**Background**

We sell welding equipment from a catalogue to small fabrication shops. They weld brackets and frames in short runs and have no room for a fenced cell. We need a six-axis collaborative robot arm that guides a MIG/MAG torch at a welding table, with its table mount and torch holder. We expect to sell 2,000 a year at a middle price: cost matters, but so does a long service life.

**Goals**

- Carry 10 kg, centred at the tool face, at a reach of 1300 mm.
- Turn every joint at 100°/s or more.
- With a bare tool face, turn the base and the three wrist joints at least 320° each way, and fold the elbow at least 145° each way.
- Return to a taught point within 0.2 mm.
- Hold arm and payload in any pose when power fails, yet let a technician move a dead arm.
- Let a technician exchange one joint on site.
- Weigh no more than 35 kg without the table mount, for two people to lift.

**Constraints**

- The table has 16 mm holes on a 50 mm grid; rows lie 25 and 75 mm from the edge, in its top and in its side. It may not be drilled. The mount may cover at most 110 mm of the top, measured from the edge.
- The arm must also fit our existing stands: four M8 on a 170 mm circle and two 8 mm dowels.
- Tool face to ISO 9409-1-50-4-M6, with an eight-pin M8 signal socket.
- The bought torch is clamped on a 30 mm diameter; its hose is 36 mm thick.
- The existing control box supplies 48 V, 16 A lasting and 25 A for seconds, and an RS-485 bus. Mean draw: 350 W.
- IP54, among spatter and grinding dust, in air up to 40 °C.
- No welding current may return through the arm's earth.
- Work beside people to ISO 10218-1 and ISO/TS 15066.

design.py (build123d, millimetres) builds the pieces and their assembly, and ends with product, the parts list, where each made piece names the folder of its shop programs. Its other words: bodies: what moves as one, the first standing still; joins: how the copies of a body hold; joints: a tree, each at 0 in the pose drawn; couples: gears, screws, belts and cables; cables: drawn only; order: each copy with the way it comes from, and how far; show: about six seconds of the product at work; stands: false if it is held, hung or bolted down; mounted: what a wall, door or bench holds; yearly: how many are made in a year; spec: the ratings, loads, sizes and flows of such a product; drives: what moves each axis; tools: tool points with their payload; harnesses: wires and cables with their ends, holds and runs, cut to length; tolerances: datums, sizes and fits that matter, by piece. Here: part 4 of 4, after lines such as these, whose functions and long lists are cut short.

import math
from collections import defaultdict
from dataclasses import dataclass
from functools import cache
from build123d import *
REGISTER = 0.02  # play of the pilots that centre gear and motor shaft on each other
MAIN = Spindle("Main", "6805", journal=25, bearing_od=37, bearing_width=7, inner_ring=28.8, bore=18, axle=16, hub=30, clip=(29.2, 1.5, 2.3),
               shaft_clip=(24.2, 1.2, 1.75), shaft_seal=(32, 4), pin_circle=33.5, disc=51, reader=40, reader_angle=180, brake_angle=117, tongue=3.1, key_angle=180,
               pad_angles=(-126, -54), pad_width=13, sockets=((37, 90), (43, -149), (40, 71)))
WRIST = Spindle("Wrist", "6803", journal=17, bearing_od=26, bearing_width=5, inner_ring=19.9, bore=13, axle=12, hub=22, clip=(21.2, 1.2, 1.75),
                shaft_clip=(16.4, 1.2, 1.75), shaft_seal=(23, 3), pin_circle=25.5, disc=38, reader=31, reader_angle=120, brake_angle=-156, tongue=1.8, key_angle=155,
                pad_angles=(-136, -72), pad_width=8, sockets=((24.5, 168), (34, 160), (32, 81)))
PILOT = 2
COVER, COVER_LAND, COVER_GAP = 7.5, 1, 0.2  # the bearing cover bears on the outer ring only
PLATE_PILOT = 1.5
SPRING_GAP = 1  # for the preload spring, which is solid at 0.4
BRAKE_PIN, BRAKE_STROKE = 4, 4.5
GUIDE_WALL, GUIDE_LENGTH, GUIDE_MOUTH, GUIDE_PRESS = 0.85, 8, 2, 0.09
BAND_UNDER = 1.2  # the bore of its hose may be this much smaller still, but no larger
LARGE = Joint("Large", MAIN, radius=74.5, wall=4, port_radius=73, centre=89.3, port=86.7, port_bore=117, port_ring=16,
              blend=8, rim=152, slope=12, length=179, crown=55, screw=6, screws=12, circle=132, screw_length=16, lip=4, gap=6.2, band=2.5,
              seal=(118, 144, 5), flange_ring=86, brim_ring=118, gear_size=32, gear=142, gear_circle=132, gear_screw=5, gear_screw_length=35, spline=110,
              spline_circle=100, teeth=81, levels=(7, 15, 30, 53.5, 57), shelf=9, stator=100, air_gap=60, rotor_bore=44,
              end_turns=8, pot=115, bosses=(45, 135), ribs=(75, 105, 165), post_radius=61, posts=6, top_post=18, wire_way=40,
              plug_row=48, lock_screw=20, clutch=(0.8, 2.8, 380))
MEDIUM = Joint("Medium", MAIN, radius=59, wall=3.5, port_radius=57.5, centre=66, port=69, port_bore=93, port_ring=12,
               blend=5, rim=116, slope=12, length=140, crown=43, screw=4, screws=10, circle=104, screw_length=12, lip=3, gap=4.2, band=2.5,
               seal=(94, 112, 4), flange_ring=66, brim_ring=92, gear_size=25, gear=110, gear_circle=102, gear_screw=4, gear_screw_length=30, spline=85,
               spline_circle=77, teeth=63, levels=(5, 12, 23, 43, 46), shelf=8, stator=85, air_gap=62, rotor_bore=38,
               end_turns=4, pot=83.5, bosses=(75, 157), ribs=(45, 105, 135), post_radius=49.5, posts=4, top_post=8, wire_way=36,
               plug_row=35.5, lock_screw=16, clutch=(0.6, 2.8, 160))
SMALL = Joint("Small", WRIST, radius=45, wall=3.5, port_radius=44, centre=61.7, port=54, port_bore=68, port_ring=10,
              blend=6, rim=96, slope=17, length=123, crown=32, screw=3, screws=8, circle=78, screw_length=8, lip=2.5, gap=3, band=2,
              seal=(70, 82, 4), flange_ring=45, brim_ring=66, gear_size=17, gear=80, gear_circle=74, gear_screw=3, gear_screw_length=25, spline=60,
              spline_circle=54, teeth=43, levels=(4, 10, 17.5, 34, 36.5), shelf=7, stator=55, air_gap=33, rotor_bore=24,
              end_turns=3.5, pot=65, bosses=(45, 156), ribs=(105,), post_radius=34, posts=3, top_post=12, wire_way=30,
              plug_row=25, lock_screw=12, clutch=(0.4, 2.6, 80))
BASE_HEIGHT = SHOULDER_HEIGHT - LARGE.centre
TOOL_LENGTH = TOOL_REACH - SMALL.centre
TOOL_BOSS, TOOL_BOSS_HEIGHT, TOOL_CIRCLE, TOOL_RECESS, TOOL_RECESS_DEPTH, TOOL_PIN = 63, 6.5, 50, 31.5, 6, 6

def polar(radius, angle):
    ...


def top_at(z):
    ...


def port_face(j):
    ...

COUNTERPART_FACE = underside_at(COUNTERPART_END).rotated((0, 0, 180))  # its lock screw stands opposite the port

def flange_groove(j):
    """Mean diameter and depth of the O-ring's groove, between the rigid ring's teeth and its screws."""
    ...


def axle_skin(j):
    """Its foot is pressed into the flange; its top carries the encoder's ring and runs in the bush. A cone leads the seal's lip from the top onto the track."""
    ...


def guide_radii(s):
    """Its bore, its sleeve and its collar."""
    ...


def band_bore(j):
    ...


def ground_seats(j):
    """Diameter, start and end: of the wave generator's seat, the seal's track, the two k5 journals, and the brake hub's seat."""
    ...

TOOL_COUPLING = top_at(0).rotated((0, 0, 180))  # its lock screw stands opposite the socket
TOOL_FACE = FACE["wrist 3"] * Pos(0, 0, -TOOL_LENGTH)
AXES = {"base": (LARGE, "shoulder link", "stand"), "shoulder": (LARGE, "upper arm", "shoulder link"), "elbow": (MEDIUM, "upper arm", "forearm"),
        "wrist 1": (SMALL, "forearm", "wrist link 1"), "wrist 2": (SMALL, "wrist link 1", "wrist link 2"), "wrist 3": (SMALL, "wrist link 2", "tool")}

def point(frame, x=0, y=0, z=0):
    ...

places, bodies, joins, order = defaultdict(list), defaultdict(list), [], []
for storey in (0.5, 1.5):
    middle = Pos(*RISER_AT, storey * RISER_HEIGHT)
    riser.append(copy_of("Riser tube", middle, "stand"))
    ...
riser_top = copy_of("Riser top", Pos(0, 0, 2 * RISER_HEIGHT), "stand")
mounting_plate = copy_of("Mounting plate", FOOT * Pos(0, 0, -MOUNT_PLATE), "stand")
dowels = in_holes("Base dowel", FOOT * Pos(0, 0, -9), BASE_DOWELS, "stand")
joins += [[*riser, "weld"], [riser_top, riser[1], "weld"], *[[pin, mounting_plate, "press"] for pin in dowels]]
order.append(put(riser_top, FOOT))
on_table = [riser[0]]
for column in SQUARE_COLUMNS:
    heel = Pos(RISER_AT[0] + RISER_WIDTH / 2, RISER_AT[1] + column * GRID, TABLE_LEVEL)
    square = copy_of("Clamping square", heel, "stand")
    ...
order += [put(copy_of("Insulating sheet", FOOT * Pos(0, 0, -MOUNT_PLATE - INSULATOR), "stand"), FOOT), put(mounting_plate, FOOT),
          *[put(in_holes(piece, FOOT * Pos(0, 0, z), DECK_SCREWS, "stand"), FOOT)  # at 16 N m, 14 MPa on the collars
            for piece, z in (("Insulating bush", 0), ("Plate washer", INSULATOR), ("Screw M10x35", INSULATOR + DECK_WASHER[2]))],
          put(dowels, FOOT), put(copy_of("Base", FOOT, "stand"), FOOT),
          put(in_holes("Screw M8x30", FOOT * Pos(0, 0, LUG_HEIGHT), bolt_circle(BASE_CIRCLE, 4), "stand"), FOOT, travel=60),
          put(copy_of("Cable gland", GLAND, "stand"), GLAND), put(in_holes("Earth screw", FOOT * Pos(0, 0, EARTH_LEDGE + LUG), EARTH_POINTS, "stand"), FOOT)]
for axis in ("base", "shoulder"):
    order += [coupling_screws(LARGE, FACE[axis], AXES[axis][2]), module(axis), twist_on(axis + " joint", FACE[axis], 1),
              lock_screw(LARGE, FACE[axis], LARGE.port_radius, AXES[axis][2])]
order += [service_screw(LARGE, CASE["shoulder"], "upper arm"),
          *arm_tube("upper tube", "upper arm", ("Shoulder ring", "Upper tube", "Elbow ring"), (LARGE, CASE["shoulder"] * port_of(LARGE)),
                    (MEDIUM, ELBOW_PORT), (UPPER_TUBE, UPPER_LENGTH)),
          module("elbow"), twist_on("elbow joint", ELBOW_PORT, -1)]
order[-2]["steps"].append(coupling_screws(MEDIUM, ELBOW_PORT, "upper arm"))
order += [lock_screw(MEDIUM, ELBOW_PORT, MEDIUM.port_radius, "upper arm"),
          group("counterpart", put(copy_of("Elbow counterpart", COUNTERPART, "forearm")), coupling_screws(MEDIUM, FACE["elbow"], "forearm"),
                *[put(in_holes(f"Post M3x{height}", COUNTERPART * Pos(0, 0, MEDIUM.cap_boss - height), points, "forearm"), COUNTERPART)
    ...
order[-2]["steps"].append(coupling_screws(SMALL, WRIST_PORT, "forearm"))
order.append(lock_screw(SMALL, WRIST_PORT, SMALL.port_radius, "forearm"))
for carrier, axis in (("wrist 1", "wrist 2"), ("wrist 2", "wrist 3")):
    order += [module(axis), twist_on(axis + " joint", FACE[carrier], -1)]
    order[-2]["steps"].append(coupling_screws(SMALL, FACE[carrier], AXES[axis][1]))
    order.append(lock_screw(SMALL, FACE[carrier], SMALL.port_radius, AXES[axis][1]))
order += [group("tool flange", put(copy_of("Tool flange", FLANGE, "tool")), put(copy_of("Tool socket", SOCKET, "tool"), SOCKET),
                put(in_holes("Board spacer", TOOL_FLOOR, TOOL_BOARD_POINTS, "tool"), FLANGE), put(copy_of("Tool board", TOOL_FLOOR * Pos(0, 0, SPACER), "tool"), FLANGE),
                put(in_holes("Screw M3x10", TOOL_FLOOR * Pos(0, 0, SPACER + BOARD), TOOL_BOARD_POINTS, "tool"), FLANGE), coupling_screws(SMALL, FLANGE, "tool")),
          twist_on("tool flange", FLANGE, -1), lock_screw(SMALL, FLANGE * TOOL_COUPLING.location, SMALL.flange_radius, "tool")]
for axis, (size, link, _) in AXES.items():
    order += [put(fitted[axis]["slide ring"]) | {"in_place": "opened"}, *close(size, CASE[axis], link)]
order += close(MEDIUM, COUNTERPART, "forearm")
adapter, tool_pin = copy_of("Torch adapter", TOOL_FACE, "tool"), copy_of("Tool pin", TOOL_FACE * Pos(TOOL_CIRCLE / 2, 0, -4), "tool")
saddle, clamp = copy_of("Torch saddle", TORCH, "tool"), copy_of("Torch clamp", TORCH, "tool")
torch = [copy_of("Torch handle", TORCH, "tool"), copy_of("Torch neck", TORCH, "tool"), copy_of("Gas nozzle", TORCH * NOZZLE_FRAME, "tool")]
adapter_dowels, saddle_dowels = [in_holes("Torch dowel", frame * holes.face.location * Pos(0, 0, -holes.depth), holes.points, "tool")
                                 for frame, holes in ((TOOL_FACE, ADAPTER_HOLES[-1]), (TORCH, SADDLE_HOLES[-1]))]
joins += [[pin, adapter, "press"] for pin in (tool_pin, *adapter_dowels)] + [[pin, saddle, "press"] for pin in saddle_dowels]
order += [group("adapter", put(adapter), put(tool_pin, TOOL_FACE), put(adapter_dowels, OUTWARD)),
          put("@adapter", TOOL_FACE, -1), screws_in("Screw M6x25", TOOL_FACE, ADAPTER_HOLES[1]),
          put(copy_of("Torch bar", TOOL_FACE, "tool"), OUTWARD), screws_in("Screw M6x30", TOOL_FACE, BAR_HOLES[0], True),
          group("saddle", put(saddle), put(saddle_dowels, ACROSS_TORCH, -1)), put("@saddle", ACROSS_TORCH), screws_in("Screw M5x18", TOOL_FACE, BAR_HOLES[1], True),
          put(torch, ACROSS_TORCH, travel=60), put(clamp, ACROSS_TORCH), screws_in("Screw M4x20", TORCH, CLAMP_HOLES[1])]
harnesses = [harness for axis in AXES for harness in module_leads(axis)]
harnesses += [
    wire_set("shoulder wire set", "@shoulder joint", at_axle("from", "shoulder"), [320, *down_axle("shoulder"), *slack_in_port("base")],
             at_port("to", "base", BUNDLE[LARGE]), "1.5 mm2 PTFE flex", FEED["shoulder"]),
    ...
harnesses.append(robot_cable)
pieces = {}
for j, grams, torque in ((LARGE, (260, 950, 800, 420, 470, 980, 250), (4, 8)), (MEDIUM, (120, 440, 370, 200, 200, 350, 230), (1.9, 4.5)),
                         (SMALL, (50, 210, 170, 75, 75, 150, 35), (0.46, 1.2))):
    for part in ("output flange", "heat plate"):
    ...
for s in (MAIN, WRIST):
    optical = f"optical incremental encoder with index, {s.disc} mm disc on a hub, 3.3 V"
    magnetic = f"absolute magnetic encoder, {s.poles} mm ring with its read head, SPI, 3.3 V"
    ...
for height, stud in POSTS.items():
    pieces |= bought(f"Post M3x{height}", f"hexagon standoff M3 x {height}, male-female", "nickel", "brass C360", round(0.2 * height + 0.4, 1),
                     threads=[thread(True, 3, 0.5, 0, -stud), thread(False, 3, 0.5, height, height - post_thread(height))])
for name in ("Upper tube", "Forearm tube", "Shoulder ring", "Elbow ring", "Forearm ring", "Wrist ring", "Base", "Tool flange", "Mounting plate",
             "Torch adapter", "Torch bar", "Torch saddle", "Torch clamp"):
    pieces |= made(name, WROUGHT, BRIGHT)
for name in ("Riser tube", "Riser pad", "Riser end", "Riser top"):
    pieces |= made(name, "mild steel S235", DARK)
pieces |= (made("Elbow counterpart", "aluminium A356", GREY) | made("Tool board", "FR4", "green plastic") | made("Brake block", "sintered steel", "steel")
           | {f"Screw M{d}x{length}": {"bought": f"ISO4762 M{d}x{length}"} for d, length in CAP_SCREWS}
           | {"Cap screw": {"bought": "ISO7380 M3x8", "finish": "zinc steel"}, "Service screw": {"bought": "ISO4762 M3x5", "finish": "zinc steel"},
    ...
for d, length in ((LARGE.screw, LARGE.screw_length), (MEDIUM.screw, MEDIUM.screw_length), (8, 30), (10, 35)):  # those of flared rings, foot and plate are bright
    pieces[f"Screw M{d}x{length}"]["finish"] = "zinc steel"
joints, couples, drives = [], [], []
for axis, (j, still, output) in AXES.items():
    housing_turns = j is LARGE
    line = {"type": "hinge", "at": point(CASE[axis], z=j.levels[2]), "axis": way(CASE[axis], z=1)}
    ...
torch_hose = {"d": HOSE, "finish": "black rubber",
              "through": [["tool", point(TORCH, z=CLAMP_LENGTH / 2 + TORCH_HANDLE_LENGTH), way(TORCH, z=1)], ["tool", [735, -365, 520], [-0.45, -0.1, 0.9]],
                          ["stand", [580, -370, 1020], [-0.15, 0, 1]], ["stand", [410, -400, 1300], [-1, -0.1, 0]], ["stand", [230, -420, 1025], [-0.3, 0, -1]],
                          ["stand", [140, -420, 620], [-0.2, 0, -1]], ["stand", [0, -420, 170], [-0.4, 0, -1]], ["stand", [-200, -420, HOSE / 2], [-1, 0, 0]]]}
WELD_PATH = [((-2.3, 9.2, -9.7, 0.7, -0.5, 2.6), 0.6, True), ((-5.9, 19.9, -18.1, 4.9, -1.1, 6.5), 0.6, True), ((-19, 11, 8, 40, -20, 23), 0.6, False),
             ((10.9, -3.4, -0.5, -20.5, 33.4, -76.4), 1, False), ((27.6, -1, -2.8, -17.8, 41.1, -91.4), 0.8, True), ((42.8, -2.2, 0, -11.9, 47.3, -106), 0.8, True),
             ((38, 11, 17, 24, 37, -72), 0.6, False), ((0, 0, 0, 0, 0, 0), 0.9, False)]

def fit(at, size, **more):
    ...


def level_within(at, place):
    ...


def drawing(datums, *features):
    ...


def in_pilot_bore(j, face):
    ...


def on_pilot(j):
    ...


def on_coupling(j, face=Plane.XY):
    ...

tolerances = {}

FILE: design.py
for j in (LARGE, MEDIUM, SMALL):
    s, (floor, face), (groove, depth) = j.spindle, j.levels[:2], flange_groove(j)
    bearing_top, spring_floor = j.front_bearing + s.bearing_width, j.pot + PLATE_PILOT + SPRING_GAP
    gear_seat, spline_seat, plate_pilot = [j.gear / 2, 0, j.levels[3]], [j.spline / 2, 0, face + PILOT / 2], [(REGISTER - j.stator) / 2, 0, j.pot - 0.5]
    cam_seat, seal_track, front_journal, rear_journal, _ = [[0, d / 2, (start + end) / 2] for d, start, end in ground_seats(j)]
    axle_foot, band_grip = [axle_skin(j)[0][0], 0, (floor + face) / 2], [band_bore(j) / 2, 0, j.band_width / 2]
    tolerances |= {
        f"{j.name} housing": drawing([[*polar(j.gear_circle / 2, 15), j.shoulder], gear_seat], fit(gear_seat, "H7"),
                                     fit([s.bearing_od / 2, 0, j.front_bearing + 3], "H7", position=0.02), fit([-j.stator / 2, 0, j.iron[1]], "H7", position=0.04),
                                     fit([j.seal[1] / 2, 0, j.seal_level + 2], "H8", position=0.05), fit(in_pilot_bore(j, port_face(j)), "H8"),
                                     level_within([j.brim_ring / 2, 0, j.relief], 0.03), level_within([s.bearing_od / 2 - 0.7, 0, bearing_top], 0.03),
                                     level_within([-j.stator / 2 - j.wall / 2, 0, j.pot], 0.05)),
        f"{j.name} output flange": drawing([[j.teeth / 4, 0, face], spline_seat], fit(spline_seat, "H7"), fit(on_pilot(j), "h8"),
                                           fit([(s.axle - 1) / 2, 0, (floor + face) / 2], "H7", position=0.03), fit([j.seal[0] / 2, 0, j.end], "h9", ra=0.8),
                                           level_within([groove / 2, 0, face - depth], 0.05)),
        f"{j.name} heat plate": drawing([[-j.stator / 2 - j.wall / 2, 0, j.pot], plate_pilot], fit(plate_pilot, "h7"),
                                        fit([s.bearing_od / 2, 0, j.pot], "H7", position=0.02), level_within([s.bearing_od / 2 - 1, 0, spring_floor], 0.03)),
        f"{j.name} motor shaft": drawing([front_journal, [s.journal / 2 + 0.7, 0, bearing_top]], fit(front_journal, "h5"), fit(rear_journal, "h5", position=0.01),
                                         fit(cam_seat, "h6", position=0.01), fit(seal_track, "h8", ra=0.4), fit([0, s.bore / 2, j.front_bearing], "H11", position=0.1),
                                         level_within([s.journal / 2 + 0.7, 0, j.rear_bearing], 0.05)),
        f"{j.name} axle": drawing([axle_foot, [s.axle / 2 - 0.2, 0, face]], fit(axle_foot, "h6"), fit([s.axle / 2, 0, face + 2], "h8", position=0.02, ra=0.4),
                                  fit([s.guide / 2, 0, floor + GUIDE_LENGTH / 2], "H8")),
        f"{j.name} band": drawing([[(band_bore(j) + j.band) / 2, 0, 0], band_grip], fit(band_grip, [-BAND_UNDER, 0]))}
for s in (MAIN, WRIST):
    seal_seat, sleeve = [s.shaft_seal[0] / 2, 0, -COVER / 2], [guide_radii(s)[1], 0, GUIDE_LENGTH / 2]
    tolerances[f"{s.name} wire guide"] = drawing([[s.axle / 2, 0, 0], sleeve], fit(sleeve, [0, 0.12]))
    tolerances[f"{s.name} bearing cover"] = drawing([[s.bearing_od / 2, 0, 0], seal_seat], fit(seal_seat, "H8"), level_within([s.cover / 2 - 2, 0, -COVER_LAND], 0.03))
for name, j in (("Shoulder ring", LARGE), ("Elbow ring", MEDIUM), ("Forearm ring", MEDIUM), ("Wrist ring", SMALL)):
    tolerances[name] = drawing([on_coupling(j), on_pilot(j)], fit(on_pilot(j), "h8"))
for name, j, faces in (("Base", LARGE, [top_at(BASE_HEIGHT)]), ("Elbow counterpart", MEDIUM, [COUNTERPART_FACE, port_face(MEDIUM)]), ("Tool flange", SMALL, [TOOL_COUPLING])):
    tolerances[name] = drawing([on_coupling(j, faces[0]), in_pilot_bore(j, faces[0])], *(fit(in_pilot_bore(j, face), "H8") for face in faces))
tolerances["Tool flange"]["features"].append(fit([TOOL_RECESS / 2, 0, TOOL_RECESS_DEPTH / 2 - TOOL_LENGTH], "H7"))
tolerances["together"] = [["Torch bar", "Torch adapter"], ["Torch bar", "Torch saddle"]]

product = {
    "name": "Six-axis collaborative welding robot arm",
    "yearly": 2000,
    "pieces": pieces,
    "bodies": dict(bodies),
    "joins": joins,
    "joints": joints,
    "couples": couples,
    "drives": drives,
    "tools": [{"on": "Tool flange-1", "at": point(TOOL_FACE), "payload_kg": 10}],
    "harnesses": harnesses,
    "order": order,
    "tolerances": tolerances,
    "cables": [torch_hose],
    "show": [*({"move": dict(zip(AXES, angles)), "seconds": seconds, "steady": welding} for angles, seconds, welding in WELD_PATH),
             {"move": {axis + " brake": BRAKE_STROKE for axis in AXES}, "seconds": 0.2}],
    "stands": False,
    "mounted": on_table,  # the squares stand on the table's top; the lower block is held to its side by the table's own locking bolts
    # 28.9 kg of arm; riser, plate, bracket and torch are estimated at 30 kg, the squares and their bolts at 2 kg
    "spec": {"grams": 60900, "volts": 48, "watts": 350, "ip": 54, "mates": [["Tool flange-1", "PCD 50"], ["Base-1", "PCD 170"]]},
}
